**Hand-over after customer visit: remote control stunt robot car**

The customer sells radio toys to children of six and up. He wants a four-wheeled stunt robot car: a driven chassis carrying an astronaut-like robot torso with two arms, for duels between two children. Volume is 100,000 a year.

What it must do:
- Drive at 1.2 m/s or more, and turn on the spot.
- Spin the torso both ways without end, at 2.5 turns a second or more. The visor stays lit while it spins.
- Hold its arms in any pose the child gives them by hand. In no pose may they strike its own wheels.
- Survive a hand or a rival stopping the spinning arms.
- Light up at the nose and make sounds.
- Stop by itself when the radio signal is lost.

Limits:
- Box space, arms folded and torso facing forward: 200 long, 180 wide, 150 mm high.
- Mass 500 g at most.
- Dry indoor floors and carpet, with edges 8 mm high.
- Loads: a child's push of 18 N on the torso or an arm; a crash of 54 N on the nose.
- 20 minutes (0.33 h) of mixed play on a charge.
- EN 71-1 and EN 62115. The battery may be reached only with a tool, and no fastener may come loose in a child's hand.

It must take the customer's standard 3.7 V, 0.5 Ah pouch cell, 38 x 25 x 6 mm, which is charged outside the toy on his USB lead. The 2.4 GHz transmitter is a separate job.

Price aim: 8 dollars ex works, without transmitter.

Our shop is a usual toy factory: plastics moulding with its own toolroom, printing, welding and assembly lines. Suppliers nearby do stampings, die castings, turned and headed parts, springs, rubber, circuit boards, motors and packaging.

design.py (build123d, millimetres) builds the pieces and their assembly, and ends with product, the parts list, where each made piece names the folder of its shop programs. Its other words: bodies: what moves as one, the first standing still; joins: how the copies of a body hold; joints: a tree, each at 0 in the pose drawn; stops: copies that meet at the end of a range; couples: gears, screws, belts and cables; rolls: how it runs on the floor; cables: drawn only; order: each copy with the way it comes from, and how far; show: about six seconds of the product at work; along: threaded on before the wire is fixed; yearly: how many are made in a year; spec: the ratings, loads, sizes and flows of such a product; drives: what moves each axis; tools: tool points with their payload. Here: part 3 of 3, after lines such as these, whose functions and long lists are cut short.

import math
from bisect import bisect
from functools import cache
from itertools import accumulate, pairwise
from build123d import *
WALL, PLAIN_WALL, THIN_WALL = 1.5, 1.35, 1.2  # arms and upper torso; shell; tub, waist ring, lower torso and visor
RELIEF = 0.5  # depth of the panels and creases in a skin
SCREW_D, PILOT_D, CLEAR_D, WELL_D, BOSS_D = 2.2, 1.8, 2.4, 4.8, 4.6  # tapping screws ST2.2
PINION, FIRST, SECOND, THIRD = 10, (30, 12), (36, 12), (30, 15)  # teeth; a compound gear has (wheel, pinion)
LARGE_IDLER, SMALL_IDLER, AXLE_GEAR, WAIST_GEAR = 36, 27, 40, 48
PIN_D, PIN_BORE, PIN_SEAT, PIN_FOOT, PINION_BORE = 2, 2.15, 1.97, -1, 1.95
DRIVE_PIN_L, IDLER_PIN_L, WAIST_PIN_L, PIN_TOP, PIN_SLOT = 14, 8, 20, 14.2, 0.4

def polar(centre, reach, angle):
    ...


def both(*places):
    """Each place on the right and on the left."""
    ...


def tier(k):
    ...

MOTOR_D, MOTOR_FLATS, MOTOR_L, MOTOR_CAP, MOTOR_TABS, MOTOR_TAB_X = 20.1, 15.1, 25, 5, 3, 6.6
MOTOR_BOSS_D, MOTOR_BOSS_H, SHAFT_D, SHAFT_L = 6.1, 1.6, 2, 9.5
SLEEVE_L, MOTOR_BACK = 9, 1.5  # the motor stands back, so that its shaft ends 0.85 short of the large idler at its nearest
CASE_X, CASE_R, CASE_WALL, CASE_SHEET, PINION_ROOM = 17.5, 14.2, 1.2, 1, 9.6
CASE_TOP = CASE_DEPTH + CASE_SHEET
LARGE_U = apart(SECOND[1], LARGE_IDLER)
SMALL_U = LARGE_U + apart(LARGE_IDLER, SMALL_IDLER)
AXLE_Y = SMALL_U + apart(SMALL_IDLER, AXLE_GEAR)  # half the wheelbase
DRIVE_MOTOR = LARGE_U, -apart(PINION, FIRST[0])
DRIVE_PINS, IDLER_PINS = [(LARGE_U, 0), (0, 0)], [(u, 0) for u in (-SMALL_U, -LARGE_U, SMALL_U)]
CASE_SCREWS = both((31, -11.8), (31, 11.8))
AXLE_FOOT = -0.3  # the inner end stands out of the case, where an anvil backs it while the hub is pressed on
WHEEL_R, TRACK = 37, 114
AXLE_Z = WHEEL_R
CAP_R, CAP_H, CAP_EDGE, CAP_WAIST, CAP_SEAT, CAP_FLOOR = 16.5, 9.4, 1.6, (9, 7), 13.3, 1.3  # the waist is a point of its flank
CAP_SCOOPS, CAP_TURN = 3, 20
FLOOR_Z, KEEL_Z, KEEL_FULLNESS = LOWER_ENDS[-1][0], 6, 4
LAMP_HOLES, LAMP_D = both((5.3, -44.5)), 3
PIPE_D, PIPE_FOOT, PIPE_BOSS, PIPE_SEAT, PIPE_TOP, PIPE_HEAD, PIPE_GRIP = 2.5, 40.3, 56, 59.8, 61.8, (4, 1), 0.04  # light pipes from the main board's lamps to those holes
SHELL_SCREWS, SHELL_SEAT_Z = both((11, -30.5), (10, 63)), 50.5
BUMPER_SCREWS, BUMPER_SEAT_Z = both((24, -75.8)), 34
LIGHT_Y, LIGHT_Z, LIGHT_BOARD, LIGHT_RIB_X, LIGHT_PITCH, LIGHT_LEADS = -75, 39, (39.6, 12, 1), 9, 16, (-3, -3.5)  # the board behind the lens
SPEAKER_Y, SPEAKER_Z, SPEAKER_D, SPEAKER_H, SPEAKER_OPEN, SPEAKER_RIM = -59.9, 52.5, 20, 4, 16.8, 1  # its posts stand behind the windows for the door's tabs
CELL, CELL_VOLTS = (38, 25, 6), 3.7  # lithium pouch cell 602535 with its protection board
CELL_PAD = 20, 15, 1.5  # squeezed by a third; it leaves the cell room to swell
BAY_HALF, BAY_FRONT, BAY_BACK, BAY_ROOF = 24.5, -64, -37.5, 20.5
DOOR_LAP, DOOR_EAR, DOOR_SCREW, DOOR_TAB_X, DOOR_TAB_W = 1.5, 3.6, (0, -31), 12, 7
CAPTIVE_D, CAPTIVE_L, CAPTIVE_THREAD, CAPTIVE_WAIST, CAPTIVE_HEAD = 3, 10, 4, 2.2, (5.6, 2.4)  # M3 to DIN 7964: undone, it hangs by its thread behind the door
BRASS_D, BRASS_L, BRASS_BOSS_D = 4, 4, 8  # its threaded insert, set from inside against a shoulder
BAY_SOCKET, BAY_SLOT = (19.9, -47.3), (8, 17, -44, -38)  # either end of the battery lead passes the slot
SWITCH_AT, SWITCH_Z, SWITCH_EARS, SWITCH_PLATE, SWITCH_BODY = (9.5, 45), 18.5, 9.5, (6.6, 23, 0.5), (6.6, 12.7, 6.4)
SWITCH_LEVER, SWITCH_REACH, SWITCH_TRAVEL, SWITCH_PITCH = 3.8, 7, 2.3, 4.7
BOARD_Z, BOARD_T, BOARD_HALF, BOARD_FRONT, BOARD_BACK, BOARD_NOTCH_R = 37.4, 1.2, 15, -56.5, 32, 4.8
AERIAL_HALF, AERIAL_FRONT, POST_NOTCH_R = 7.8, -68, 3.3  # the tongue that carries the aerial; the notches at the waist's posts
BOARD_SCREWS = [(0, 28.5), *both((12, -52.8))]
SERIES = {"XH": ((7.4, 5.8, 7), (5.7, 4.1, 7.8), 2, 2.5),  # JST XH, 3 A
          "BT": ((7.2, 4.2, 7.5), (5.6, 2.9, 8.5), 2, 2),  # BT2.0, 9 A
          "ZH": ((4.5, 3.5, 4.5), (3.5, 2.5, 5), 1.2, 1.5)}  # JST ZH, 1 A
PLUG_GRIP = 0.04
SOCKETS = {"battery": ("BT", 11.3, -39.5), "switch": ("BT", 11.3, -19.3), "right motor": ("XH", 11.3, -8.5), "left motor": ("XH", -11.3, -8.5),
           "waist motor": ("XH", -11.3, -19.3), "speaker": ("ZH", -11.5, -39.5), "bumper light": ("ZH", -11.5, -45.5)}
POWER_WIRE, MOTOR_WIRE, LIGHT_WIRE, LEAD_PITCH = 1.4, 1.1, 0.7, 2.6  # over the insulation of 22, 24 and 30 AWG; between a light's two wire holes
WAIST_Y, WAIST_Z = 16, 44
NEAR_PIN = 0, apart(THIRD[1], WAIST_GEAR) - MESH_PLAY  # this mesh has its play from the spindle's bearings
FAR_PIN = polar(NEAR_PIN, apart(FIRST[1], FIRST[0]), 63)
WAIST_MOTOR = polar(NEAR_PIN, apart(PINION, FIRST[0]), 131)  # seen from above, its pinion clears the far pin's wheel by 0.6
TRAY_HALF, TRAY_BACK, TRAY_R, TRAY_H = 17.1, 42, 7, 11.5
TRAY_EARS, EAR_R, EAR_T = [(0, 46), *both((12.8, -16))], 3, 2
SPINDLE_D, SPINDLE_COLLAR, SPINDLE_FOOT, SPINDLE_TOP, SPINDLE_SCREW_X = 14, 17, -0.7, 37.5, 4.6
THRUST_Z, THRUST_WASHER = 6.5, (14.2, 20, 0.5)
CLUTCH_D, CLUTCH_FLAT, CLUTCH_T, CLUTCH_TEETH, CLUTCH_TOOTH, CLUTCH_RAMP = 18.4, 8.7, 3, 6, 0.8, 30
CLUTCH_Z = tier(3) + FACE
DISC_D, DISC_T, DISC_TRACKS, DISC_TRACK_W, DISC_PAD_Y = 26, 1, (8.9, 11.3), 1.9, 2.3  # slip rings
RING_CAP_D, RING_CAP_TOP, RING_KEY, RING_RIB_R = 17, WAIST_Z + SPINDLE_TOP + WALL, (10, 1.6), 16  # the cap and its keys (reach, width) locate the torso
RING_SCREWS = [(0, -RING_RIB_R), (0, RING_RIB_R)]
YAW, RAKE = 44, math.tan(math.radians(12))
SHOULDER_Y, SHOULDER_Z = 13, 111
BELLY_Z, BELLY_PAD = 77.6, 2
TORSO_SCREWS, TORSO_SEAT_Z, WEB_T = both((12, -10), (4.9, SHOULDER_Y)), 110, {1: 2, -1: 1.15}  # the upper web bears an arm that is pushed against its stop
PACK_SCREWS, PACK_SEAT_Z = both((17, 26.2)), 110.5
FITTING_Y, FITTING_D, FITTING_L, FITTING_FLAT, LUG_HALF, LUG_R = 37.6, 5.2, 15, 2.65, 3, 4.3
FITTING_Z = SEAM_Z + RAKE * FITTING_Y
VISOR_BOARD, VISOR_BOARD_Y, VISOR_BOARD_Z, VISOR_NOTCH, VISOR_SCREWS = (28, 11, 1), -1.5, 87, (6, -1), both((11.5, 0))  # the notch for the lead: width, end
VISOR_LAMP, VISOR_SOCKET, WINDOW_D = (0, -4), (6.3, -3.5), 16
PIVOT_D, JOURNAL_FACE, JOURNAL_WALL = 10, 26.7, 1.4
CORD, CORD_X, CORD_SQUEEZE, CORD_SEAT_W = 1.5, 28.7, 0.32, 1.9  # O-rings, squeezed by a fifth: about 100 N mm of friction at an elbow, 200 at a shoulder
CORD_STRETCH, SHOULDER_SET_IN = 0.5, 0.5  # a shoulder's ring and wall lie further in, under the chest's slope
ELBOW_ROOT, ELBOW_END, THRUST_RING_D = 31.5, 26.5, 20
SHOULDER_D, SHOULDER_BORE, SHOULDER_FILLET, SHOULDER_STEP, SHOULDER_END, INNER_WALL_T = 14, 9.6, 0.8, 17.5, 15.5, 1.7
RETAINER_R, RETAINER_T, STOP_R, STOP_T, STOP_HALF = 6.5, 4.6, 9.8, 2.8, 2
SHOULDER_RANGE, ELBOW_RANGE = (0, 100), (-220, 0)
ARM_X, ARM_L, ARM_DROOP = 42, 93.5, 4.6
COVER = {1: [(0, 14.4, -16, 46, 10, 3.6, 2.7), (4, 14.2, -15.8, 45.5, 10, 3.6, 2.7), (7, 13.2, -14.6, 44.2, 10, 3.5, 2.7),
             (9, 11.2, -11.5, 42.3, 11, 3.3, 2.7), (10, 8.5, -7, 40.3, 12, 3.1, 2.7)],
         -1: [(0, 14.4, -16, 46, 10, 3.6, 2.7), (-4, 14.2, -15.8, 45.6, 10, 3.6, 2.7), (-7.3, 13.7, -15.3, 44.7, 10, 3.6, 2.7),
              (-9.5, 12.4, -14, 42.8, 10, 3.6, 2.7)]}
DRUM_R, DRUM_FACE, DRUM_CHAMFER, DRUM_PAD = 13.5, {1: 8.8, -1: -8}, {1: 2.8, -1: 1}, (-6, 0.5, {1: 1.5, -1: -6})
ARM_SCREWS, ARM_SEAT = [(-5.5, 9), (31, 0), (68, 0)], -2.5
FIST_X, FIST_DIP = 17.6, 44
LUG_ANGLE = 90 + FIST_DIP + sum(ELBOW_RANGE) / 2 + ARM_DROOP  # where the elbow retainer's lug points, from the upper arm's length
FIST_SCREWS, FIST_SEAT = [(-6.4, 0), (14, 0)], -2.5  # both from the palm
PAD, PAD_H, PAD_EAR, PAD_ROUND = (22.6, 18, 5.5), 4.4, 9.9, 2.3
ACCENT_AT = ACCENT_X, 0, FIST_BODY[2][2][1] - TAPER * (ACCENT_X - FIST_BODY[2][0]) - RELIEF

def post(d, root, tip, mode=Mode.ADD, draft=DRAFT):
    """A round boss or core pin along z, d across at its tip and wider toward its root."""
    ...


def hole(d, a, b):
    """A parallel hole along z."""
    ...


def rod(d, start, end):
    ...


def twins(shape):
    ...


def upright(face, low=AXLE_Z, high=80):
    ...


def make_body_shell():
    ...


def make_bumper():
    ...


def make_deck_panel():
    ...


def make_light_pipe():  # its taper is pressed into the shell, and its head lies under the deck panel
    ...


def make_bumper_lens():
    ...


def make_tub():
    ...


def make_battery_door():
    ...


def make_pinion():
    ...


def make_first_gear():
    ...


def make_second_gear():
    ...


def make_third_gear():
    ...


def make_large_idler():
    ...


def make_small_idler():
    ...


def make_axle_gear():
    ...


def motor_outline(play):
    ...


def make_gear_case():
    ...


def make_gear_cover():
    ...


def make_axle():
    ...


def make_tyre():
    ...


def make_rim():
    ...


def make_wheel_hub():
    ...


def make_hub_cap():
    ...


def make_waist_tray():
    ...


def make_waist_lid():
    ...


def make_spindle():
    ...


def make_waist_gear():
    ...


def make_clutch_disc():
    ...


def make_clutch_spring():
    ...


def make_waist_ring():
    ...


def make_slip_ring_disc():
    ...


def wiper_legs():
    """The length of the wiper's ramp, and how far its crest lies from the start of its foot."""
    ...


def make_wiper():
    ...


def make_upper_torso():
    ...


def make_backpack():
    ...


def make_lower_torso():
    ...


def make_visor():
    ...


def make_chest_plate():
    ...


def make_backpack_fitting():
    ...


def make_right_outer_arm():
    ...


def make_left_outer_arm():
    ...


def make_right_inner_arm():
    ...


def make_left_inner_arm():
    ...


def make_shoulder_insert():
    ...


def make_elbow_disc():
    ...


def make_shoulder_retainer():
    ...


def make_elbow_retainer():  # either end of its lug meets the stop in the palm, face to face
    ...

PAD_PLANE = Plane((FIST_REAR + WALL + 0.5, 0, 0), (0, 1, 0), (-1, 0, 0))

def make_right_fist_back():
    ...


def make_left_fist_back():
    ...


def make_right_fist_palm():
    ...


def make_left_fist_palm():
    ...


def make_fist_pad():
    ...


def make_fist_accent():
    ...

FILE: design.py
# ---- Boards

def make_main_board():
    with BuildPart() as board:
        with BuildSketch():
            for half, front in ((BOARD_HALF, BOARD_FRONT), (AERIAL_HALF, AERIAL_FRONT)):
                with Locations((0, (front + BOARD_BACK) / 2)):
                    Rectangle(2 * half, BOARD_BACK - front)
            for (x, y), r in ((SHELL_SCREWS[1], BOARD_NOTCH_R), ((TRAY_EARS[-1][0], WAIST_Y + TRAY_EARS[-1][1]), POST_NOTCH_R)):
                with Locations(both((BOARD_HALF, y))):
                    SlotCenterToCenter(2 * (BOARD_HALF - x), 2 * r, mode=Mode.SUBTRACT)
            with Locations(BOARD_SCREWS):
                Circle(CLEAR_D / 2, mode=Mode.SUBTRACT)
        extrude(amount=BOARD_T)
    return board.part


def make_bumper_board():
    with BuildPart() as board:
        Box(*LIGHT_BOARD, align=(Align.CENTER, Align.CENTER, Align.MIN))
    return board.part


def make_visor_board():
    with BuildPart() as board:
        with BuildSketch():
            with Locations((0, VISOR_BOARD_Y)):
                Rectangle(*VISOR_BOARD[:2])
            with Locations((0, VISOR_NOTCH[1])):
                RectangleRounded(VISOR_NOTCH[0], VISOR_BOARD[1], 2, align=(Align.CENTER, Align.MIN), mode=Mode.SUBTRACT)
            with Locations(VISOR_SCREWS):
                Circle(CLEAR_D / 2, mode=Mode.SUBTRACT)
        extrude(amount=VISOR_BOARD[2])
    return board.part


# ---- Bought parts

def make_motor():  # 130 can: its face on z = 0, its flats toward y
    with BuildPart() as motor:
        add(upright(motor_outline(0), MOTOR_CAP - MOTOR_L, 0))
        fillet(motor.faces().sort_by(Axis.Z)[-1].edges(), 0.9)
        add(upright(motor_outline(-0.5), -MOTOR_L, MOTOR_CAP - MOTOR_L))
        post(MOTOR_BOSS_D, -MOTOR_L - MOTOR_TABS / 2, MOTOR_BOSS_H, draft=0)
        hole(SHAFT_D + 0.04, -MOTOR_BOSS_H - 1, MOTOR_BOSS_H)
        with Locations([(x, 0, -MOTOR_L) for x in (-MOTOR_TAB_X, MOTOR_TAB_X)]):
            Box(0.4, 2, MOTOR_TABS, align=(Align.CENTER, Align.CENTER, Align.MAX))
    return motor.part


def make_motor_shaft():
    with BuildPart() as shaft:
        post(SHAFT_D, -MOTOR_BOSS_H - 0.9, SHAFT_L, draft=0)
        chamfer(shaft.edges().group_by(Axis.Z)[-1], 0.2)
    return shaft.part


def make_capacitor():  # a ceramic disc across the motor's terminals
    z, disc_y = -MOTOR_L - 1.3, 5.8
    with BuildPart() as capacitor:
        with Locations((0, disc_y)):
            post(4.4, z - 0.9, z + 0.9, draft=0)
        fillet(capacitor.edges().filter_by(GeomType.CIRCLE), 0.6)
        add(twins(rod(0.5, (1, disc_y - 1, z), (MOTOR_TAB_X - 0.35, 0.7, z))))
    return capacitor.part


def make_cell():
    with BuildPart() as cell:
        Box(*CELL, align=(Align.MIN, Align.CENTER, Align.MIN))
        fillet(cell.edges().filter_by(Axis.X), 1.8)
    return cell.part


def make_cell_pad():
    with BuildPart() as pad:
        Box(*CELL_PAD, align=(Align.CENTER, Align.CENTER, Align.MIN))
    return pad.part


def make_switch():
    with BuildPart() as switch:
        Box(*SWITCH_PLATE, align=(Align.CENTER, Align.CENTER, Align.MIN))
        Box(*SWITCH_BODY, align=(Align.CENTER, Align.CENTER, Align.MIN))
        with Locations([(0, k * SWITCH_PITCH, SWITCH_BODY[2]) for k in (-1, 0, 1)]):
            Box(1.6, 0.4, 3, align=(Align.CENTER, Align.CENTER, Align.MIN))
        Box(SWITCH_LEVER + 0.2, SWITCH_LEVER + SWITCH_TRAVEL, 4, mode=Mode.SUBTRACT)
        with Locations((0, -SWITCH_EARS), (0, SWITCH_EARS)):
            hole(CLEAR_D, 0, 1)
    return switch.part


def make_switch_lever():
    with BuildPart() as lever:
        with Locations((0, -SWITCH_TRAVEL / 2, -SWITCH_REACH)):
            Box(SWITCH_LEVER, SWITCH_LEVER, SWITCH_REACH + 1.95, align=(Align.CENTER, Align.CENTER, Align.MIN))
    return lever.part


def make_speaker():
    rim, cone = SPEAKER_D / 2, SPEAKER_OPEN / 2
    with BuildPart() as speaker:
        with BuildSketch(Plane.XZ):
            Polygon((0, -0.6), (3.6, -1.3), (cone, -0.4), (cone, 0), (rim, 0), (rim, -SPEAKER_RIM), (cone, -SPEAKER_RIM), (7.3, -2.5), (5, -2.5), (5, -SPEAKER_H), (0, -SPEAKER_H), align=None)
        revolve(axis=Axis.Z)
    return speaker.part


def make_socket(series):
    outside, inside, seat, _ = SERIES[series]
    with BuildPart() as socket:
        Box(*outside, align=(Align.CENTER, Align.CENTER, Align.MIN))
        with Locations((0, 0, seat)):
            Box(*inside, align=(Align.CENTER, Align.CENTER, Align.MIN), mode=Mode.SUBTRACT)
            Box(1.2, *outside[1:], align=(Align.CENTER, Align.MIN, Align.MIN), mode=Mode.SUBTRACT)  # key
    return socket.part


def make_plug(series):
    outside, (width, depth, length), seat, _ = SERIES[series]
    with BuildPart() as plug:
        with Locations((0, 0, seat)):
            Box(width + PLUG_GRIP, depth + PLUG_GRIP, length, align=(Align.CENTER, Align.CENTER, Align.MIN))
            Box(1, outside[1] / 2 - 0.1, length, align=(Align.CENTER, Align.MIN, Align.MIN))  # key
    return plug.part


def make_pin(length):  # ISO 2338
    with BuildPart() as pin:
        post(PIN_D, 0, length, draft=0)
        chamfer(pin.edges().filter_by(GeomType.CIRCLE), 0.2)
    return pin.part


def make_thrust_washer():
    with BuildPart() as washer:
        post(THRUST_WASHER[1], 0, THRUST_WASHER[2], draft=0)
        hole(THRUST_WASHER[0], 0, THRUST_WASHER[2])
    return washer.part


def make_friction_ring(peg_d):
    with BuildPart() as ring:
        Torus((peg_d - CORD_STRETCH + CORD) / 2, CORD / 2)
    return ring.part


def make_captive_screw():  # pan head with a cross recess, and a waist between head and thread
    r, waist, (head_d, head_h), run_out = CAPTIVE_D / 2, CAPTIVE_WAIST / 2, CAPTIVE_HEAD, CAPTIVE_THREAD - CAPTIVE_L
    with BuildPart() as screw:
        with BuildSketch(Plane.XZ):
            Polygon((0, -CAPTIVE_L), (waist, -CAPTIVE_L), (r, 0.4 - CAPTIVE_L), (r, run_out - 0.4), (waist, run_out), (waist, 0), (head_d / 2, 0), (head_d / 2, 1.1), (1.6, head_h), (0, head_h), align=None)
        revolve(axis=Axis.Z)
        with Locations((0, 0, head_h)):
            Box(2.8, 0.7, 3, mode=Mode.SUBTRACT)
            Box(0.7, 2.8, 3, mode=Mode.SUBTRACT)
    return screw.part


def make_door_insert():
    with BuildPart() as insert:
        post(BRASS_D, 0, -BRASS_L, draft=0)
        hole(CAPTIVE_D, 0, -BRASS_L)
    return insert.part


@cache
def make_screw(length):  # pan head with a cross recess
    r = SCREW_D / 2
    with BuildPart() as screw:
        with BuildSketch(Plane.XZ):
            Polygon((0, -length), (0.2, -length), (r, 1.76 - length), (r, 0), (2.1, 0), (2.1, 1.06), (1.4, 1.83), (0, 1.83), align=None)
        revolve(axis=Axis.Z)
        with Locations((0, 0, 1.83)):
            Box(2, 0.5, 2, mode=Mode.SUBTRACT)
            Box(0.5, 2, 2, mode=Mode.SUBTRACT)
    return screw.part


# ---- Where things stand

SIDES = {1: "left", -1: "right"}
FLIP = Rot(180, 0, 0)
GEARBOX = {side: Rot(0, 0, 90 - 90 * side) * Plane((CASE_X, 0, AXLE_Z), (0, 1, 0), (1, 0, 0)).location for side in SIDES}
WHEELS = [(side, u) for side in SIDES for u in (-AXLE_Y, AXLE_Y)]
WAIST = Pos(0, WAIST_Y, WAIST_Z)
TORSO = Pos(0, WAIST_Y, 0) * Rot(0, 0, YAW)
SPINDLE = TORSO * Pos(0, 0, WAIST_Z)
ALONG_ARM = Vector(0, *polar((0, 0), -1, ARM_DROOP))
ALONG_FIST = Vector(0, *polar((0, 0), 1, -FIST_DIP))
SHOULDER = Vector(0, SHOULDER_Y, SHOULDER_Z)
ELBOW = SHOULDER + ALONG_ARM * ARM_L
ARM = {side: TORSO * Plane(SHOULDER + Vector(side * ARM_X, 0, 0), ALONG_ARM, (-1, 0, 0)).location for side in SIDES}
FIST = {side: TORSO * Plane(ELBOW + Vector(side * FIST_X, 0, 0), ALONG_FIST, Vector(1, 0, 0).cross(ALONG_FIST)).location for side in SIDES}
MOTORS = [*(GEARBOX[side] * Pos(*DRIVE_MOTOR, -MOTOR_BACK) for side in SIDES), WAIST * Location((*WAIST_MOTOR, -MOTOR_BACK), 90)]
BOARD_TOP = BOARD_Z + BOARD_T
VISOR_BOARD_TOP = VISOR_BOARD_Z + VISOR_BOARD[2]
CONNECTORS = {name: (series, Location((x, y, BOARD_TOP), math.copysign(90, x))) for name, (series, x, y) in SOCKETS.items()}
CONNECTORS["cell"] = "BT", Pos(*BAY_SOCKET, FLOOR_Z + WALL + SERIES["BT"][0][1] / 2) * Rot(90, 0, 0)
CONNECTORS["visor"] = "ZH", TORSO * Location((*VISOR_SOCKET, VISOR_BOARD_TOP), 90)
OF_SERIES = {series: [place for own, place in CONNECTORS.values() if own == series] for series in SERIES}
CELL_AT = 0.3 - BAY_HALF, (BAY_FRONT + BAY_BACK) / 2
SWITCH = Pos(*SWITCH_AT, SWITCH_Z)
LIGHT = Pos(0, LIGHT_Y, LIGHT_Z) * Rot(90, 0, 0)
WIPERS = [Location((x, WAIST_Y + wiper_legs()[1], BOARD_TOP), -90) for x in (-DISC_TRACKS[0], DISC_TRACKS[1])]


def on_arm(side, x, y, z, turn=0):
    """A place on an upper arm, with z pointing outward."""
    return ARM[side] * Location((x, y, -side * z), turn) * (FLIP if side > 0 else Pos())


def wheel(side, u):
    return GEARBOX[side] * Pos(u, 0, TRACK / 2 - CASE_X)


def cap_place(side, u):
    return wheel(side, u) * Location((0, 0, CAP_SEAT), CAP_TURN)


def meshing(at, count, mate_at, mate_count, mate_turn):
    """The angle at which a gear's teeth lie in its mate's gaps."""
    way = math.degrees(math.atan2(at[1] - mate_at[1], at[0] - mate_at[0]))
    return way + 180 + 180 / count - (mate_turn - way) * mate_count / count

def drive_train():
    """Each gear of a drive gearbox, in the gearbox's own frame."""
    turn = meshing((LARGE_U, 0), FIRST[1], (0, 0), SECOND[0], 0)
    train = {"second": Pos(0, 0, tier(1)), "first": Location((LARGE_U, 0, tier(0)), turn),
             "pinion": Location((*DRIVE_MOTOR, tier(0) - 0.2), meshing(DRIVE_MOTOR, PINION, (LARGE_U, 0), FIRST[0], turn))}
    for end in (-1, 1):
        mate = (0, 0), SECOND[1], 0
        for name, u, count in (("large", LARGE_U, LARGE_IDLER), ("small", SMALL_U, SMALL_IDLER), ("axle", AXLE_Y, AXLE_GEAR)):
            mate = (end * u, 0), count, meshing((end * u, 0), count, *mate)
            train[name, end] = Location((end * u, 0, tier(2)), mate[2])
    return train


def waist_train():
    third = meshing(NEAR_PIN, THIRD[1], (0, 0), WAIST_GEAR, YAW)
    second = meshing(FAR_PIN, FIRST[1], NEAR_PIN, THIRD[0], third)
    first = meshing(NEAR_PIN, FIRST[1], FAR_PIN, FIRST[0], second)
    return {"third": Location((*NEAR_PIN, tier(2)), third), "second": Location((*FAR_PIN, tier(1)), second), "first": Location((*NEAR_PIN, tier(0)), first),
            "pinion": Location((*WAIST_MOTOR, tier(0) - 0.2), meshing(WAIST_MOTOR, PINION, NEAR_PIN, FIRST[0], first))}


DRIVE, WAIST_TRAIN = drive_train(), waist_train()
PIVOTS = [(side, x, end) for side in SIDES for x, end in ((0, SHOULDER_END), (ARM_L, ELBOW_END))]

if __name__ == "__main__":
    gear_case, gear_cover, pinion, first_gear, second_gear = make_gear_case(), make_gear_cover(), make_pinion(), make_first_gear(), make_second_gear()
    large_idler, small_idler, axle_gear, axle = make_large_idler(), make_small_idler(), make_axle_gear(), make_axle()
    tyre, rim, wheel_hub, hub_cap = make_tyre(), make_rim(), make_wheel_hub(), make_hub_cap()
    motor, motor_shaft, capacitor, wiper, light_pipe = make_motor(), make_motor_shaft(), make_capacitor(), make_wiper(), make_light_pipe()
    socket, supply_socket, small_socket = make_socket("XH"), make_socket("BT"), make_socket("ZH")
    plug, supply_plug, small_plug = make_plug("XH"), make_plug("BT"), make_plug("ZH")
    drive_pin, idler_pin, waist_pin = make_pin(DRIVE_PIN_L), make_pin(IDLER_PIN_L), make_pin(WAIST_PIN_L)
    shoulder_retainer, elbow_retainer, shoulder_ring, friction_ring = make_shoulder_retainer(), make_elbow_retainer(), make_friction_ring(SHOULDER_D), make_friction_ring(PIVOT_D)
    shoulder_insert, elbow_disc, fist_pad, fist_accent = make_shoulder_insert(), make_elbow_disc(), make_fist_pad(), make_fist_accent()
    assembly = Compound(children=[
        Pos() * make_tub(),  # Tub-1
        Pos() * make_body_shell(),  # Body shell-1
        Pos() * make_deck_panel(),  # Deck panel-1
        *[Pos(x, y, PIPE_SEAT) * light_pipe for x, y in LAMP_HOLES],  # Light pipe
        Pos() * make_bumper(),  # Bumper-1
        Pos() * make_bumper_lens(),  # Bumper lens-1
        Pos() * make_battery_door(),  # Battery door-1
        *[Pos(x, y, SHELL_SEAT_Z) * FLIP * make_screw(8) for x, y in SHELL_SCREWS],  # Shell screw
        *[Pos(x, y, BUMPER_SEAT_Z) * FLIP * make_screw(8) for x, y in BUMPER_SCREWS],  # Bumper screw
        Pos(*DOOR_SCREW, FLOOR_Z) * FLIP * make_captive_screw(),  # Door screw-1
        Pos(*DOOR_SCREW, FLOOR_Z + CAPTIVE_L) * make_door_insert(),  # Door insert-1
        *[place * gear_case for place in GEARBOX.values()],  # Gear case
        *[place * gear_cover for place in GEARBOX.values()],  # Gear cover
        *[place * Pos(u, v, CASE_TOP) * make_screw(6.5) for place in GEARBOX.values() for u, v in CASE_SCREWS],  # Case screw
        *[place * Pos(u, v, PIN_TOP - DRIVE_PIN_L) * drive_pin for place in GEARBOX.values() for u, v in DRIVE_PINS],  # Drive pin
        *[place * Pos(u, v, PIN_TOP - IDLER_PIN_L) * idler_pin for place in GEARBOX.values() for u, v in IDLER_PINS],  # Idler pin
        *[place * motor for place in MOTORS],  # Motor
        *[place * motor_shaft for place in MOTORS],  # Motor shaft
        *[place * capacitor for place in MOTORS],  # Capacitor
        *[place * DRIVE["pinion"] * pinion for place in GEARBOX.values()],  # Pinion
        WAIST * WAIST_TRAIN["pinion"] * pinion,  # Pinion-3
        *[place * DRIVE["first"] * first_gear for place in GEARBOX.values()],  # First gear
        *[WAIST * WAIST_TRAIN[stage] * first_gear for stage in ("first", "second")],  # First gear
        *[place * DRIVE["second"] * second_gear for place in GEARBOX.values()],  # Second gear
        *[place * DRIVE["large", end] * large_idler for place in GEARBOX.values() for end in (-1, 1)],  # Large idler
        *[place * DRIVE["small", end] * small_idler for place in GEARBOX.values() for end in (-1, 1)],  # Small idler
        *[place * DRIVE["axle", end] * axle_gear for place in GEARBOX.values() for end in (-1, 1)],  # Axle gear
        *[GEARBOX[side] * Pos(u, 0, AXLE_FOOT) * axle for side, u in WHEELS],  # Axle
        *[wheel(*place) * wheel_hub for place in WHEELS],  # Wheel hub
        *[wheel(*place) * rim for place in WHEELS],  # Rim
        *[wheel(*place) * tyre for place in WHEELS],  # Tyre
        *[cap_place(*place) * hub_cap for place in WHEELS],  # Hub cap
        *[wheel(*place) * Pos(0, 0, CAP_SEAT + CAP_FLOOR) * make_screw(8) for place in WHEELS],  # Wheel screw
        WAIST * make_waist_tray(),  # Waist tray-1
        WAIST * make_waist_lid(),  # Waist lid-1
        *[WAIST * Pos(x, y, TRAY_H + EAR_T) * make_screw(13) for x, y in TRAY_EARS],  # Tray screw
        *[WAIST * Pos(x, y, PIN_FOOT) * waist_pin for x, y in (NEAR_PIN, FAR_PIN)],  # Waist pin
        WAIST * WAIST_TRAIN["third"] * make_third_gear(),  # Third gear-1
        WAIST * Pos(0, 0, THRUST_Z) * make_thrust_washer(),  # Thrust washer-1
        SPINDLE * make_spindle(),  # Spindle-1
        SPINDLE * Pos(0, 0, tier(3)) * make_waist_gear(),  # Waist gear-1
        SPINDLE * Pos(0, 0, CLUTCH_Z) * make_clutch_disc(),  # Clutch disc-1
        SPINDLE * Pos(0, 0, CLUTCH_Z + CLUTCH_T) * make_clutch_spring(),  # Clutch spring-1
        SPINDLE * Pos(0, 0, SPINDLE_FOOT) * FLIP * make_slip_ring_disc(),  # Slip ring disc-1
        *[SPINDLE * Pos(x, y, SPINDLE_FOOT - DISC_T) * FLIP * make_screw(6.5) for x, y in both((SPINDLE_SCREW_X, 0))],  # Disc screw
        TORSO * make_waist_ring(),  # Waist ring-1
        *[TORSO * Pos(x, y, RING_CAP_TOP) * make_screw(13) for x, y in both((SPINDLE_SCREW_X, 0))],  # Spindle screw
        TORSO * make_lower_torso(),  # Lower torso-1
        *[TORSO * Pos(x, y, BELLY_Z + BELLY_PAD) * make_screw(8) for x, y in RING_SCREWS],  # Belly screw
        TORSO * make_upper_torso(),  # Upper torso-1
        *[TORSO * Pos(x, y, TORSO_SEAT_Z) * make_screw(8) for x, y in TORSO_SCREWS],  # Torso screw
        TORSO * make_backpack(),  # Backpack-1
        *[TORSO * Pos(x, y, PACK_SEAT_Z) * FLIP * make_screw(8) for x, y in PACK_SCREWS],  # Backpack screw
        TORSO * Pos(0, FITTING_Y, FITTING_Z) * Rot(0, -90, 0) * make_backpack_fitting(),  # Backpack fitting-1
        TORSO * make_chest_plate(),  # Chest plate-1
        TORSO * make_visor(),  # Visor-1
        TORSO * Pos(0, 0, VISOR_BOARD_Z) * make_visor_board(),  # Visor board-1
        *[TORSO * Pos(x, y, VISOR_BOARD_TOP) * make_screw(6.5) for x, y in VISOR_SCREWS],  # Visor screw
        ARM[1] * make_left_outer_arm(),  # Left outer arm-1
        ARM[1] * make_left_inner_arm(),  # Left inner arm-1
        ARM[-1] * make_right_outer_arm(),  # Right outer arm-1
        ARM[-1] * make_right_inner_arm(),  # Right inner arm-1
        *[on_arm(side, x, y, ARM_SEAT) * FLIP * make_screw(6.5) for side in SIDES for x, y in ARM_SCREWS],  # Arm screw
        *[on_arm(side, 0, 0, COVER[1][-1][0] - RELIEF) * shoulder_insert for side in SIDES],  # Shoulder insert
        *[on_arm(side, ARM_L, 0, DRUM_FACE[1] - RELIEF) * elbow_disc for side in SIDES],  # Elbow disc
        *[on_arm(side, 0, 0, CORD_X - SHOULDER_SET_IN - ARM_X) * shoulder_ring for side in SIDES],  # Shoulder ring
        *[on_arm(side, ARM_L, 0, CORD_X - ARM_X) * friction_ring for side in SIDES],  # Friction ring
        *[on_arm(side, 0, 0, SHOULDER_END - ARM_X) * shoulder_retainer for side in SIDES],  # Shoulder retainer
        *[on_arm(side, ARM_L, 0, ELBOW_END - ARM_X, LUG_ANGLE) * elbow_retainer for side in SIDES],  # Elbow retainer
        *[on_arm(side, x, 0, end - ARM_X - RETAINER_T) * FLIP * make_screw(6.5) for side, x, end in PIVOTS],  # Pivot screw
        FIST[1] * make_left_fist_back(),  # Left fist back-1
        FIST[1] * make_left_fist_palm(),  # Left fist palm-1
        FIST[-1] * make_right_fist_back(),  # Right fist back-1
        FIST[-1] * make_right_fist_palm(),  # Right fist palm-1
        *[FIST[side] * PAD_PLANE.location * fist_pad for side in SIDES],  # Fist pad
        *[FIST[side] * Pos(x, y, FIST_SEAT) * FLIP * make_screw(8) for side in SIDES for x, y in FIST_SCREWS],  # Fist screw
        *[FIST[side] * Pos(ACCENT_AT) * fist_accent for side in SIDES],  # Fist accent
        Pos(0, 0, BOARD_Z) * make_main_board(),  # Main board-1
        *[Pos(x, y, BOARD_TOP) * make_screw(6.5) for x, y in BOARD_SCREWS],  # Board screw
        *[place * wiper for place in WIPERS],  # Wiper
        *[place * socket for place in OF_SERIES["XH"]],  # Socket
        *[place * plug for place in OF_SERIES["XH"]],  # Plug
        *[place * supply_socket for place in OF_SERIES["BT"]],  # Supply socket
        *[place * supply_plug for place in OF_SERIES["BT"]],  # Supply plug
        *[place * small_socket for place in OF_SERIES["ZH"]],  # Small socket
        *[place * small_plug for place in OF_SERIES["ZH"]],  # Small plug
        LIGHT * make_bumper_board(),  # Bumper board-1
        Pos(0, SPEAKER_Y, SPEAKER_Z) * make_speaker(),  # Speaker-1
        Pos(*CELL_AT, BAY_ROOF - CELL[2]) * make_cell(),  # Cell-1
        Pos(CELL_AT[0] + CELL[0] / 2, CELL_AT[1], FLOOR_Z + WALL) * make_cell_pad(),  # Cell pad-1
        SWITCH * make_switch(),  # Switch-1
        SWITCH * make_switch_lever(),  # Switch lever-1
        *[SWITCH * Pos(0, y, SWITCH_PLATE[2]) * make_screw(5) for y in (-SWITCH_EARS, SWITCH_EARS)],  # Switch screw
    ])


# ---- The product

WHITE, BLACK, BLUE, NATURAL = "#f0eeeb plastic", "#1e1e21 plastic", "#2f6fe0 plastic", "#e9e6da plastic"
POM = "acetal (POM)"
HANDS = {1: "Left", -1: "Right"}
MADE = {
    ("ABS", WHITE): ["Body shell", "Rim", "Waist ring", "Upper torso", "Fist pad",
                     *(f"{hand} {half}" for hand in HANDS.values() for half in ("outer arm", "inner arm", "fist back", "fist palm"))],
    ("ABS", BLACK): ["Tub", "Deck panel", "Battery door", "Gear case", "Gear cover", "Lower torso", "Backpack", "Shoulder insert", "Elbow disc"],
    ("ABS", BLUE): ["Wheel hub", "Hub cap", "Chest plate", "Backpack fitting", "Fist accent"],
    (POM, NATURAL): ["Pinion", "First gear", "Second gear", "Third gear", "Large idler", "Small idler", "Axle gear", "Waist gear", "Spindle", "Shoulder retainer"],
    ("die-cast zinc (ZAMAK 5)", "zinc steel"): ["Elbow retainer"],  # acetal would yield there from 18.8 N
    ("PA6", NATURAL): ["Clutch disc"],  # it slides on acetal
    ("PA6", BLACK): ["Waist tray", "Waist lid"],  # they are the waist's plain bearings
    ("PC", "#0f3049 plastic"): ["Visor", "Light pipe"],  # smoked, and lit from within
    ("PC", "#55d0f5 plastic"): ["Bumper lens"],  # frosted
    ("PC", BLACK): ["Bumper"],  # ABS would bear 48 N of the 54 N crash
    ("TPE", "black rubber"): ["Tyre"],
    ("cold-heading steel C10C", "zinc steel"): ["Axle"],
    ("spring steel", "steel"): ["Clutch spring"],
    ("phosphor bronze", "phosphor bronze"): ["Wiper"],
    ("FR4", "green"): ["Main board", "Bumper board", "Visor board", "Slip ring disc"],
}
SCREWS = {5: ["Switch"], 6.5: ["Case", "Disc", "Visor", "Arm", "Pivot", "Board"], 8: ["Shell", "Bumper", "Belly", "Torso", "Backpack", "Fist", "Wheel"], 13: ["Tray", "Spindle"]}
MOTOR = "brushed DC motor 130 with knurled shaft, 3.7 V, 14700 rpm, 1.65 W, 6.4 mN m stalled"
SLIDE_SWITCH = "miniature slide switch SPDT, mounting holes 19 mm apart, 2.3 mm travel, 6 A 28 V"
pieces = {name: {"folder": name.lower().replace(" ", "_"), "material": material, "finish": finish} for (material, finish), names in MADE.items() for name in names}
pieces["Wiper"]["flexible"] = True
for name in ("Deck panel", "Chest plate", "Shoulder insert", "Elbow disc", "Fist accent"):
    pieces[name]["set"] = True
pieces |= {f"{use} screw": {"bought": f"TAPPING {SCREW_D}x{length}"} for length, uses in SCREWS.items() for use in uses}
pieces |= {
    "Motor": {"bought": MOTOR, "material": "steel", "finish": "zinc steel", "grams": 16.6},
    "Motor shaft": {"bought": MOTOR, "material": "steel", "finish": "steel", "grams": 0.3},
    "Capacitor": {"bought": "ceramic disc capacitor 100 nF 50 V", "material": "ceramic", "finish": "orange", "grams": 0.1},
    "Cell": {"bought": "lithium pouch cell 602535, 3.7 V, 0.5 Ah, 20 C, with protection board and thermistor", "material": "cell in aluminium foil", "finish": "aluminium", "grams": 11},
    "Cell pad": {"bought": "self-adhesive foam pad 20 x 15 x 1.5", "material": "foam", "finish": "black rubber", "grams": 0.05},
    "Switch": {"bought": SLIDE_SWITCH, "material": "steel", "finish": "zinc steel", "grams": 1.8},
    "Switch lever": {"bought": SLIDE_SWITCH, "material": "pom", "finish": "black plastic", "grams": 0.1},
    "Speaker": {"bought": "mylar-cone speaker 20 x 4, 32 ohm, 0.25 W", "material": "steel", "finish": "zinc steel", "grams": 2.5},
    "Socket": {"bought": "JST XH socket, 2 poles, 3 A", "material": "PA6", "finish": NATURAL, "grams": 0.25},
    "Plug": {"bought": "JST XH crimp plug, 2 poles, 3 A", "material": "PA6", "finish": NATURAL, "grams": 0.2},
    "Supply socket": {"bought": "BT2.0 socket, 2 poles, 9 A", "material": "PA6", "finish": NATURAL, "grams": 0.3},
    "Supply plug": {"bought": "BT2.0 plug, 2 poles, 9 A", "material": "PA6", "finish": NATURAL, "grams": 0.3},
    "Small socket": {"bought": "JST ZH socket, 2 poles, 1 A", "material": "PA6", "finish": NATURAL, "grams": 0.08},
    "Small plug": {"bought": "JST ZH crimp plug, 2 poles, 1 A", "material": "PA6", "finish": NATURAL, "grams": 0.06},
    "Door screw": {"bought": f"captive pan head screw DIN 7964, M{CAPTIVE_D} x {CAPTIVE_L}, {CAPTIVE_THREAD} of thread", "material": "steel", "finish": "zinc steel", "grams": 0.7,
                   "threads": [{"male": True, "d": CAPTIVE_D, "pitch": 0.5, "from": [0, 0, CAPTIVE_THREAD - CAPTIVE_L], "to": [0, 0, -CAPTIVE_L]}]},
    "Door insert": {"bought": f"INSERT M{CAPTIVE_D}x{BRASS_L}"},
    "Thrust washer": {"bought": "PTFE washer 14.2 x 20 x 0.5", "material": "PTFE", "finish": "white plastic", "grams": 0.2},
    "Drive pin": {"bought": f"ISO2338 {PIN_D}x{DRIVE_PIN_L}"},
    "Idler pin": {"bought": f"ISO2338 {PIN_D}x{IDLER_PIN_L}"},
    "Waist pin": {"bought": f"ISO2338 {PIN_D}x{WAIST_PIN_L}"},
    "Friction ring": {"bought": f"ORING {PIVOT_D - CORD_STRETCH}x{CORD}"},
    "Shoulder ring": {"bought": f"ORING {SHOULDER_D - CORD_STRETCH}x{CORD}"},
}


def copies(name, *numbers):
    return [f"{name}-{k}" for k in numbers]


def share(name, each, k):
    """The k-th set, from 1, of so many copies each."""
    return copies(name, *range(each * (k - 1) + 1, each * k + 1))


def connector(name):
    """The copies that are a lead's socket and plug."""
    series = CONNECTORS[name][0]
    number = [other for other, (own, _) in CONNECTORS.items() if own == series].index(name) + 1
    return [f"{piece}-{number}" for piece in {"XH": ("Socket", "Plug"), "BT": ("Supply socket", "Supply plug"), "ZH": ("Small socket", "Small plug")}[series]]


def point(place, *at):
    return list((place * Pos(*at)).position)


def way_of(place, *along):
    return list((place * Pos(*along)).position - place.position)


bodies, joints, couples, joins, stops, order, wheel_steps = {"chassis": []}, [], [], [], [], [], []


def hinge(name, moves, on, at, axis, **more):
    bodies[name] = moves
    joints.append({"name": name, "type": "hinge", "on": on, "moves": name, "at": at, "axis": axis, **more})


def mesh(follows, drive, counts):
    """The first copy of each body is its gear; counts are the follower's teeth and the driver's."""
    couples.append({"follows": follows, "drive": drive, "ratio": -counts[1] / counts[0], "between": [bodies[follows][0], bodies[drive][0]]})


def put(names, way=None, travel=20):
    return {"put": [names] if isinstance(names, str) else names, **({"from": list(way), "travel": travel} if way else {})}


def group(name, *steps):
    order.append({"group": name, "steps": list(steps)})


UP, DOWN, ACROSS = [0, 0, 1], [0, 0, -1], [1, 0, 0]

# Each side: motor, 10:30, 12:36, then 12:40 over two idlers to each axle; 30 to 1. The grease on gears and journals is left out
for k, (side, hand) in enumerate(SIDES.items(), 1):
    box, out, back = GEARBOX[side], [side, 0, 0], [-side, 0, 0]
    ends = {end: (f"{hand} {'rear' if end == side else 'front'}", 2 * k - (end < 0)) for end in (-1, 1)}
    hinge(f"{hand} rotor", [f"Pinion-{k}", f"Motor shaft-{k}"], "chassis", point(box, *DRIVE_MOTOR, tier(0)), ACROSS)
    hinge(f"{hand} first gear", [f"First gear-{k}"], "chassis", point(box, LARGE_U, 0, tier(0)), ACROSS)
    hinge(f"{hand} second gear", [f"Second gear-{k}"], "chassis", point(box, 0, 0, tier(1)), ACROSS)
    for end, (name, n) in ends.items():
        hinge(f"{name} large idler", [f"Large idler-{n}"], "chassis", point(box, end * LARGE_U, 0, tier(2)), ACROSS)
        hinge(f"{name} small idler", [f"Small idler-{n}"], "chassis", point(box, end * SMALL_U, 0, tier(2)), ACROSS)
        hinge(f"{name} wheel", [f"{piece}-{n}" for piece in ("Axle gear", "Axle", "Wheel hub", "Rim", "Tyre", "Hub cap", "Wheel screw")], "chassis", point(box, end * AXLE_Y, 0, CASE_TOP), ACROSS)
        joins += [[f"{a}-{n}", f"{b}-{n}", "press"] for a, b in (("Axle", "Axle gear"), ("Axle", "Wheel hub"), ("Tyre", "Rim"))]  # two knurls; the tyre is stretched on
        group(f"{name} axle", put(f"Axle gear-{n}"), put(f"Axle-{n}", out))
        group(f"{name} wheel", put(f"Rim-{n}"), put(f"Tyre-{n}", out, 35))
        wheel_steps += [put(f"@{name} wheel", out, 35), put(f"Hub cap-{n}", out, 12), put(f"Wheel screw-{n}", out, 18)]
    chain = [(f"{hand} rear wheel", AXLE_GEAR), (f"{hand} rear small idler", SMALL_IDLER), (f"{hand} rear large idler", LARGE_IDLER), (f"{hand} second gear", SECOND[1]),
             (f"{hand} front large idler", LARGE_IDLER), (f"{hand} front small idler", SMALL_IDLER), (f"{hand} front wheel", AXLE_GEAR)]
    for (drive, z1), (follows, z2) in zip(chain, chain[1:]):
        mesh(follows, drive, (z2, z1))
    mesh(f"{hand} first gear", f"{hand} second gear", (FIRST[1], SECOND[0]))
    mesh(f"{hand} rotor", f"{hand} first gear", (PINION, FIRST[0]))
    pins = share("Drive pin", len(DRIVE_PINS), k) + share("Idler pin", len(IDLER_PINS), k)
    joins += [[pin, f"Gear case-{k}", "press"] for pin in pins]  # a light press; the blind bores of case and cover keep them in
    group(f"{hand} gearbox", put(f"Gear case-{k}"), put(pins, out), put([f"Motor-{k}", f"Motor shaft-{k}"], back, 25), put(f"Capacitor-{k}", back, 8),
          put(f"Pinion-{k}", out), put(f"First gear-{k}", out), put(f"Second gear-{k}", out), put(share("Large idler", 2, k), out), put(share("Small idler", 2, k), out),
          put([f"@{ends[-1][0]} axle"], out), put([f"@{ends[1][0]} axle"], out), put(f"Gear cover-{k}", out, 36), put(share("Case screw", 4, k), out, 12),
          put(share("Wheel hub", 2, k), out, 25))  # each against an anvil behind its axle

# Waist: motor, 10:30, 12:30, 12:30, 15:48; 60 to 1, then the slip clutch
hinge("waist", [*copies("Waist gear", 1), *(f"{piece}-1" for piece in ("Spindle", "Clutch disc", "Clutch spring", "Slip ring disc", "Waist ring", "Lower torso", "Upper torso", "Backpack",
                                                                       "Backpack fitting", "Chest plate", "Visor", "Visor board")), *connector("visor"),
                *(name for use in ("Disc", "Spindle", "Belly", "Backpack", "Visor") for name in copies(f"{use} screw", 1, 2)), *share("Torso screw", 4, 1)], "chassis", point(WAIST, 0, 0, THRUST_Z), UP)
hinge("waist third gear", ["Third gear-1"], "chassis", point(WAIST, *NEAR_PIN, tier(2)), UP)
hinge("waist second gear", ["First gear-4"], "chassis", point(WAIST, *FAR_PIN, tier(1)), UP)
hinge("waist first gear", ["First gear-3"], "chassis", point(WAIST, *NEAR_PIN, tier(0)), UP)
hinge("waist rotor", ["Pinion-3", "Motor shaft-3"], "chassis", point(WAIST, *WAIST_MOTOR, tier(0)), UP)
mesh("waist third gear", "waist", (THIRD[1], WAIST_GEAR))
mesh("waist second gear", "waist third gear", (FIRST[1], THIRD[0]))
mesh("waist first gear", "waist second gear", (FIRST[1], FIRST[0]))
mesh("waist rotor", "waist first gear", (PINION, FIRST[0]))
for k in range(1, len(MOTORS) + 1):
    joins += [[f"Pinion-{k}", f"Motor shaft-{k}", "press"], [f"Capacitor-{k}", f"Motor-{k}", "solder"]]

# Shoulders and elbows are set by hand, and each stays by the friction of a squeezed O-ring
PIVOT_AXIS = way_of(TORSO, -1, 0, 0)
for k, (side, hand) in enumerate(SIDES.items(), 1):
    name, rings, retainers = HANDS[side], [f"Shoulder ring-{k}", f"Friction ring-{k}"], [f"Shoulder retainer-{k}", f"Elbow retainer-{k}"]
    out, back, fist_up = way_of(TORSO, side, 0, 0), way_of(TORSO, -side, 0, 0), way_of(FIST[side], 0, 0, 1)
    hinge(f"{hand} shoulder", [f"{name} inner arm-1", f"{name} outer arm-1", f"Shoulder insert-{k}", f"Elbow disc-{k}", *retainers, *share("Arm screw", 3, k), *share("Pivot screw", 2, k)],
          "waist", point(TORSO, side * CORD_X, SHOULDER.Y, SHOULDER.Z), PIVOT_AXIS, range=list(SHOULDER_RANGE), holds_by=[f"{name} inner arm-1", rings[0]])
    bodies["waist"].append(rings[0])
    hinge(f"{hand} elbow", [f"{name} fist palm-1", f"{name} fist back-1", f"Fist pad-{k}", f"Fist accent-{k}", rings[1], *share("Fist screw", 2, k)],
          f"{hand} shoulder", point(TORSO, side * CORD_X, ELBOW.Y, ELBOW.Z), PIVOT_AXIS, range=list(ELBOW_RANGE), holds_by=[f"{name} inner arm-1", rings[1]])
    stops += [{"joint": f"{hand} shoulder", "at": end, "between": [f"{name} inner arm-1", "Lower torso-1"]} for end in SHOULDER_RANGE]
    stops += [{"joint": f"{hand} elbow", "at": end, "between": [retainers[1], f"{name} fist palm-1"]} for end in ELBOW_RANGE]
    joins += [[f"Shoulder insert-{k}", f"{name} outer arm-1", "stake"], [f"Elbow disc-{k}", f"{name} outer arm-1", "stake"], [f"Fist accent-{k}", f"{name} fist back-1", "stake"]]
    fist_down = [-v for v in fist_up]
    group(f"{hand} outer arm", put(f"{name} outer arm-1"), put([f"Shoulder insert-{k}", f"Elbow disc-{k}"], out, 10))
    group(f"{hand} fist back", put(f"{name} fist back-1"), put(f"Fist accent-{k}", fist_up, 10))
    group(f"{hand} arm", put(f"{name} inner arm-1"), put(f"@{hand} outer arm", out, 15), put(share("Arm screw", 3, k), back), put(rings, back, 22), put(retainers, back, 8),
          put(share("Pivot screw", 2, k), back, 12), put(f"{name} fist palm-1", fist_down, 25), put(f"Fist pad-{k}", fist_up, 25), put(f"@{hand} fist back", fist_up, 25),
          put(share("Fist screw", 2, k), fist_down))

bodies["switch"] = ["Switch lever-1"]
joints.append({"name": "switch", "type": "slide", "on": "chassis", "moves": "switch", "at": point(SWITCH, 0, 0, 0), "axis": [0, 1, 0], "range": [0, SWITCH_TRAVEL]})
stops += [{"joint": "switch", "at": end, "between": ["Switch lever-1", "Switch-1"]} for end in (0, SWITCH_TRAVEL)]
board_sockets, board_plugs = ([connector(name)[k] for name in SOCKETS] for k in (0, 1))
(bay_socket, cell_plug), (visor_socket, visor_plug) = connector("cell"), connector("visor")
joins += [["Deck panel-1", "Body shell-1", "stake"], ["Chest plate-1", "Upper torso-1", "stake"], ["Visor-1", "Upper torso-1", "snap"], ["Door insert-1", "Tub-1", "press"],
          *([pipe, "Body shell-1", "press"] for pipe in copies("Light pipe", 1, 2)),
          ["Cell pad-1", "Battery door-1", "glue"], [bay_socket, "Battery door-1", "rests"], *([pin, "Waist tray-1", "press"] for pin in copies("Waist pin", 1, 2)),
          *([part, "Main board-1", "solder"] for part in (*copies("Wiper", 1, 2), *board_sockets)), [visor_socket, "Visor board-1", "solder"],
          *([*connector(name)[::-1], "press"] for name in CONNECTORS)]

group("waist unit", put("Waist tray-1"), put(copies("Waist pin", 1, 2), UP, 25), put(["Motor-3", "Motor shaft-3"], DOWN, 25), put("Capacitor-3", DOWN, 8), put("Pinion-3", UP), put("First gear-3", UP, 25),
      put("Thrust washer-1", UP), put("Spindle-1", UP, 25), put("First gear-4", UP), put("Third gear-1", UP), put("Waist gear-1", UP, 30), put("Clutch disc-1", UP, 25), put("Waist lid-1", UP, 30),
      put("Slip ring disc-1", DOWN, 35), put(copies("Disc screw", 1, 2), DOWN, 12))
group("shell", put("Body shell-1"), put(copies("Light pipe", 1, 2), UP, 25), put("Deck panel-1", UP))
group("board", put("Main board-1"), put(board_sockets, UP, 10), put(copies("Wiper", 1, 2), UP, 10))
group("visor light", put("Visor board-1"), put(visor_socket, UP, 10))
group("lower torso", put("Lower torso-1"), put("Backpack fitting-1", UP, 10), put("Backpack-1", UP), put(copies("Backpack screw", 1, 2), DOWN, 40))
group("upper torso", put("Upper torso-1"), put("Chest plate-1", UP))
group("door", put("Battery door-1"), put("Cell pad-1", UP, 10))
# All that has a lead stands in the open tub, where it is plugged, laid in its clips and tried; the shell carries no wire
order += [put("Tub-1"), put("Door insert-1", UP, 40), put(["Switch-1", "Switch lever-1"], UP, 50), put(copies("Switch screw", 1, 2), UP, 50), put("@left gearbox", UP, 50), put("@right gearbox", UP, 50),
          put(bay_socket, DOWN, 15), put("@board", UP, 30), put(copies("Board screw", 1, 2, 3), UP), put("Bumper board-1", UP), put("Bumper lens-1", UP), put("Speaker-1", UP, 10),
          put("@waist unit", UP, 50), put(copies("Tray screw", 1, 2, 3), UP, 30), put(board_plugs, UP), put("@shell", UP, 50),
          put(share("Shell screw", 4, 1), DOWN, 55), put("Bumper-1", UP, 25), put(copies("Bumper screw", 1, 2), DOWN, 35),
          put("Clutch spring-1", UP, 25), put("Waist ring-1", UP, 25), put(copies("Spindle screw", 1, 2), UP), put("@lower torso", UP), put(copies("Belly screw", 1, 2), UP, 60),
          put("@visor light", UP, 50), put(copies("Visor screw", 1, 2), UP, 50), put(visor_plug, UP, 45),
          put("@left arm", UP, 50), put("@right arm", UP, 50), put("@upper torso", UP, 40), put(share("Torso screw", 4, 1), UP, 30), put("Visor-1", UP, 15), *wheel_steps,
          {"put": [cell_plug], "path": [[0, -5.7, 0], [0, 0, -15]]}, put("Cell-1", DOWN, 15),
          {"put": ["@door"], "turn": {"at": [0, BAY_FRONT, FLOOR_Z + WALL], "axis": [-1, 0, 0], "angle": 12}, "path": [[0, 2.4, -0.55], [0, 0, -12]]}, put("Door screw-1", DOWN, 14)]

cables = []


def lead(pole, d, *corners, body="chassis"):
    """A wire from corner to corner, with a bend of 3.4 diameters at each. Pole 1 is red, -1 black."""
    corners = [Vector(corner) for corner in corners]
    ways = [(b - a).normalized() for a, b in zip(corners, corners[1:])]
    through = [(corners[0], ways[0])]
    for corner, before, after in zip(corners[1:], ways, ways[1:]):
        back = 3.4 * d * math.tan(math.radians(before.get_angle(after)) / 2)
        through += [(corner - before * back, before), (corner + after * back, after)]
    through.append((corners[-1], ways[-1]))
    cables.append({"d": d, "finish": "red rubber" if pole > 0 else "black rubber", "through": [[body, list(at), list(way)] for at, way in through]})


def to_plug(name, pole, rise=4):
    """The last two corners of a wire that ends in a plug."""
    series, place = CONNECTORS[name]
    _, (_, _, length), seat, pitch = SERIES[series]
    return [point(place, pole * pitch / 2, 0, seat + length + z) for z in (rise, 0)]


def past_waist(side, name, pole, d):
    """The corners of a wire that rises behind the waist gearbox and runs through the lid's clips, well clear of the slip rings, to its plug."""
    x, y, z = side * (TRAY_HALF + d / 2), WAIST_Y + TRAY_BACK + pole * d * 0.6, WAIST_Z + TRAY_H + CASE_WALL + d * (1 + pole * 0.52) + 0.05
    over, end = to_plug(name, -side * pole)
    return [(side * BOARD_HALF, y, WAIST_Z - 4), (x, y, z), (x, SOCKETS[name][2] + 9, z), (*over[:2], z), end]


GAP_X, LOOP_Z = (BOARD_HALF + CASE_X) / 2, 53  # wires rise between board and gearbox, and loop into their plugs

for pole in (-1, 1):
    lane, thin, thick = (pole * (d / 2 + 0.05) for d in (MOTOR_WIRE, LIGHT_WIRE, POWER_WIRE))
    tab = pole * MOTOR_TAB_X, 0, -MOTOR_L - MOTOR_TABS
    x, y, z = point(MOTORS[0], *tab)
    under = BOARD_Z - 5 + lane
    lead(pole, MOTOR_WIRE, (x, y, z), (-GAP_X, y, z), (-GAP_X, y - 4, under), (-GAP_X, -4 + lane, under), (-GAP_X, -4 + lane, under + 8.5), (-GAP_X, -14.7 + 2 * lane, under + 8.5),
         (-GAP_X, -14.7 + 2 * lane, LOOP_Z), *to_plug("left motor", -pole, 4.6))
    x, y, z = point(MOTORS[1], *tab)
    lead(pole, MOTOR_WIRE, (x, y, z), (GAP_X, y, z), (GAP_X, -15 - 2 * lane, LOOP_Z), *to_plug("right motor", -pole, 4.6))
    x, y, z = point(MOTORS[2], pole * MOTOR_TAB_X, 1, 0.5 - MOTOR_L - MOTOR_TABS)
    rising = past_waist(-1, "waist motor", -pole, MOTOR_WIRE)
    lead(pole, MOTOR_WIRE, (x, y, z), (rising[0][0] + lane, rising[0][1], z), *rising)
    x, y, z = point(SWITCH, 0, (pole - 1) * SWITCH_PITCH / 2, SWITCH_BODY[2] + 3)
    lead(pole, POWER_WIRE, (x, y, z), (x, y, z + 4.5 - 1.5 * pole), *past_waist(1, "switch", pole, POWER_WIRE))
    # The battery lead's slack lets its socket be drawn out of the bay
    x, y, z = point(CONNECTORS["cell"][1], pole * SERIES["BT"][3] / 2, 0, 0)
    slot_y, loop_z, rise_y = BAY_SLOT[3] - 3.3 + thick, 28 + thick, -48.5 + thick
    lead(pole, POWER_WIRE, (x, y, z), (x, slot_y, z), (BAY_SLOT[1] - 2, slot_y, BAY_ROOF), (BAY_SLOT[0], slot_y, loop_z), (-3, slot_y + 4.5, loop_z), (-3, rise_y, loop_z),
         (GAP_X, rise_y, loop_z), (GAP_X, rise_y, LOOP_Z + 1.7 + thick), *to_plug("battery", pole, 5.6 + thick))
    over, end = to_plug("cell", pole, 4.9)
    lead(pole, POWER_WIRE, (CELL_AT[0] + CELL[0], over[1], over[2] + 1.5 + 2 * thick), over, end)
    over, end = to_plug("speaker", -pole, 4.7)
    lead(pole, LIGHT_WIRE, (1 + thin, SPEAKER_Y + 5, over[2]), (1 + thin, *over[1:]), over, end)
    x, y, z = point(LIGHT, LIGHT_LEADS[0] + pole * LEAD_PITCH / 2, LIGHT_LEADS[1], 0)
    over, end = to_plug("bumper light", -pole)
    lead(pole, LIGHT_WIRE, (x, y, z), (x, -71.5, z), (x, -71.5, 44 + thin), (-14.5, -69, 44 + thin), (-15.5 - thin, over[1] - 4.5, over[2]), over, end)
    # The visor lead comes up with its plug through spindle, waist ring and torso floor, and lies in the notch of its board
    over, end = to_plug("visor", pole)
    corners = [(0, pole * DISC_PAD_Y, WAIST_Z + SPINDLE_FOOT), (0, pole * DISC_PAD_Y, 55), (0, 1.5 + thin, 70), (0, 1.5 + thin, over[2])]
    lead(pole, LIGHT_WIRE, *(point(TORSO, *corner) for corner in corners), over, end, body="waist")

HAND = 18  # N, a child's push; three times that for a crash
product = {
    "name": "Radio-controlled stunt robot car",
    "yearly": 100000,
    "pieces": pieces,
    "bodies": bodies,
    "joins": joins,
    "joints": joints,
    "stops": stops,
    "couples": couples,
    # Peaks: the wheels' with the 2 A that a stalled motor draws behind cell, fuse, bridge and shunt; the waist's is where its clutch slips
    "drives": [*({"joint": f"{hand} rear wheel", "by": [f"Motor-{k}", f"Motor shaft-{k}"], "rated": 0.029, "peak": 0.11, "speed": 2280} for k, hand in enumerate(SIDES.values(), 1)),
               {"joint": "waist", "by": ["Motor-3", "Motor shaft-3"], "rated": 0.058, "peak": 0.12, "speed": 1140}],
    "tools": [{"on": f"Fist pad-{k}", "at": point(FIST[side] * PAD_PLANE.location, 0, 0, PAD_H), "payload_kg": 0} for k, side in enumerate(SIDES, 1)],  # they strike, and carry nothing
    "rolls": {"along": [0, -1, 0], "wheels": [[joint["name"], bodies[joint["name"]][4]] for joint in joints if joint["name"].endswith("wheel")]},
    # Supply rails
    #   VBAT  3.7 V from the lithium cell (0.5 Ah, 10 A at most, own protection), over the plug in the bay and the "battery" pair: 22 AWG, plugs for 9 A.
    #         The cell is unplugged and charged on its USB lead.
    #   VSW   3.7 V behind the resettable fuse (holds 4 A) and the slide switch (6 A, "switch" pair: 22 AWG, plug for 9 A), which cuts all drives:
    #         2.9 A with all running, 3.3 A in a skid turn, 5.5 A for the half second that all three motors may stall
    #   +3V3  3.3 V, 20 mA, from the regulator, for the radio controller
    # Loads
    #   right, left and waist motor: a bridge each of two AO3401A and two AO3400A (4 A), over a 24 AWG pair and a plug for 3 A; 0.9 to 1.1 A running,
    #     2.3 A stalled on a full cell. Pull-downs keep each bridge off until the controller runs; it ramps the motors up, leaves a dead time
    #     before it reverses one, and stops them on loss of signal.
    #   speaker: Q1, 0.1 A, "speaker" pair.  Bumper light: Q2, 45 mA, "bumper light" pair.
    #   visor light: Q3, 20 mA on a full cell, through R8, which limits a short, over the two wipers and slip rings, then the pair through the spindle and its plug.
    # Sensors
    #   a shunt of 50 milliohms under each bridge, each on an input of its own: a motor that draws over 1.6 A (80 mV) for half a second is cut off
    #     until the stick is let go. A stall draws 1.8 A on a low cell and leaves 3 J in the motor, which warms it by half a kelvin.
    #   the divider on VSW: all motors stop when the cell is low. There are no brakes or encoders: the motors coast, and the gears' friction stops them.
    "cables": cables,
    "order": order,
    "show": [{"light": True, "seconds": 0.4}, {"move": {"roll": 150}, "seconds": 1.2}, {"move": {"waist": 360}, "seconds": 1.6},
             {"move": {"left shoulder": 80, "right shoulder": 10}, "seconds": 0.8}, {"move": {"left elbow": -150, "right elbow": -220}, "seconds": 0.9},
             {"move": {"waist": -44, "roll": 0}, "seconds": 1.6}],
    "spec": {"grams": 390, "volts": CELL_VOLTS, "run_hours": 0.33,
             "loads": [{"on": "Upper torso-1", "newtons": HAND, "way": way_of(TORSO, 0, 1, 0)}, {"on": "Bumper-1", "newtons": 3 * HAND, "way": [0, 1, 0]},
                       {"joint": "left shoulder", "newtons": HAND}]},
}
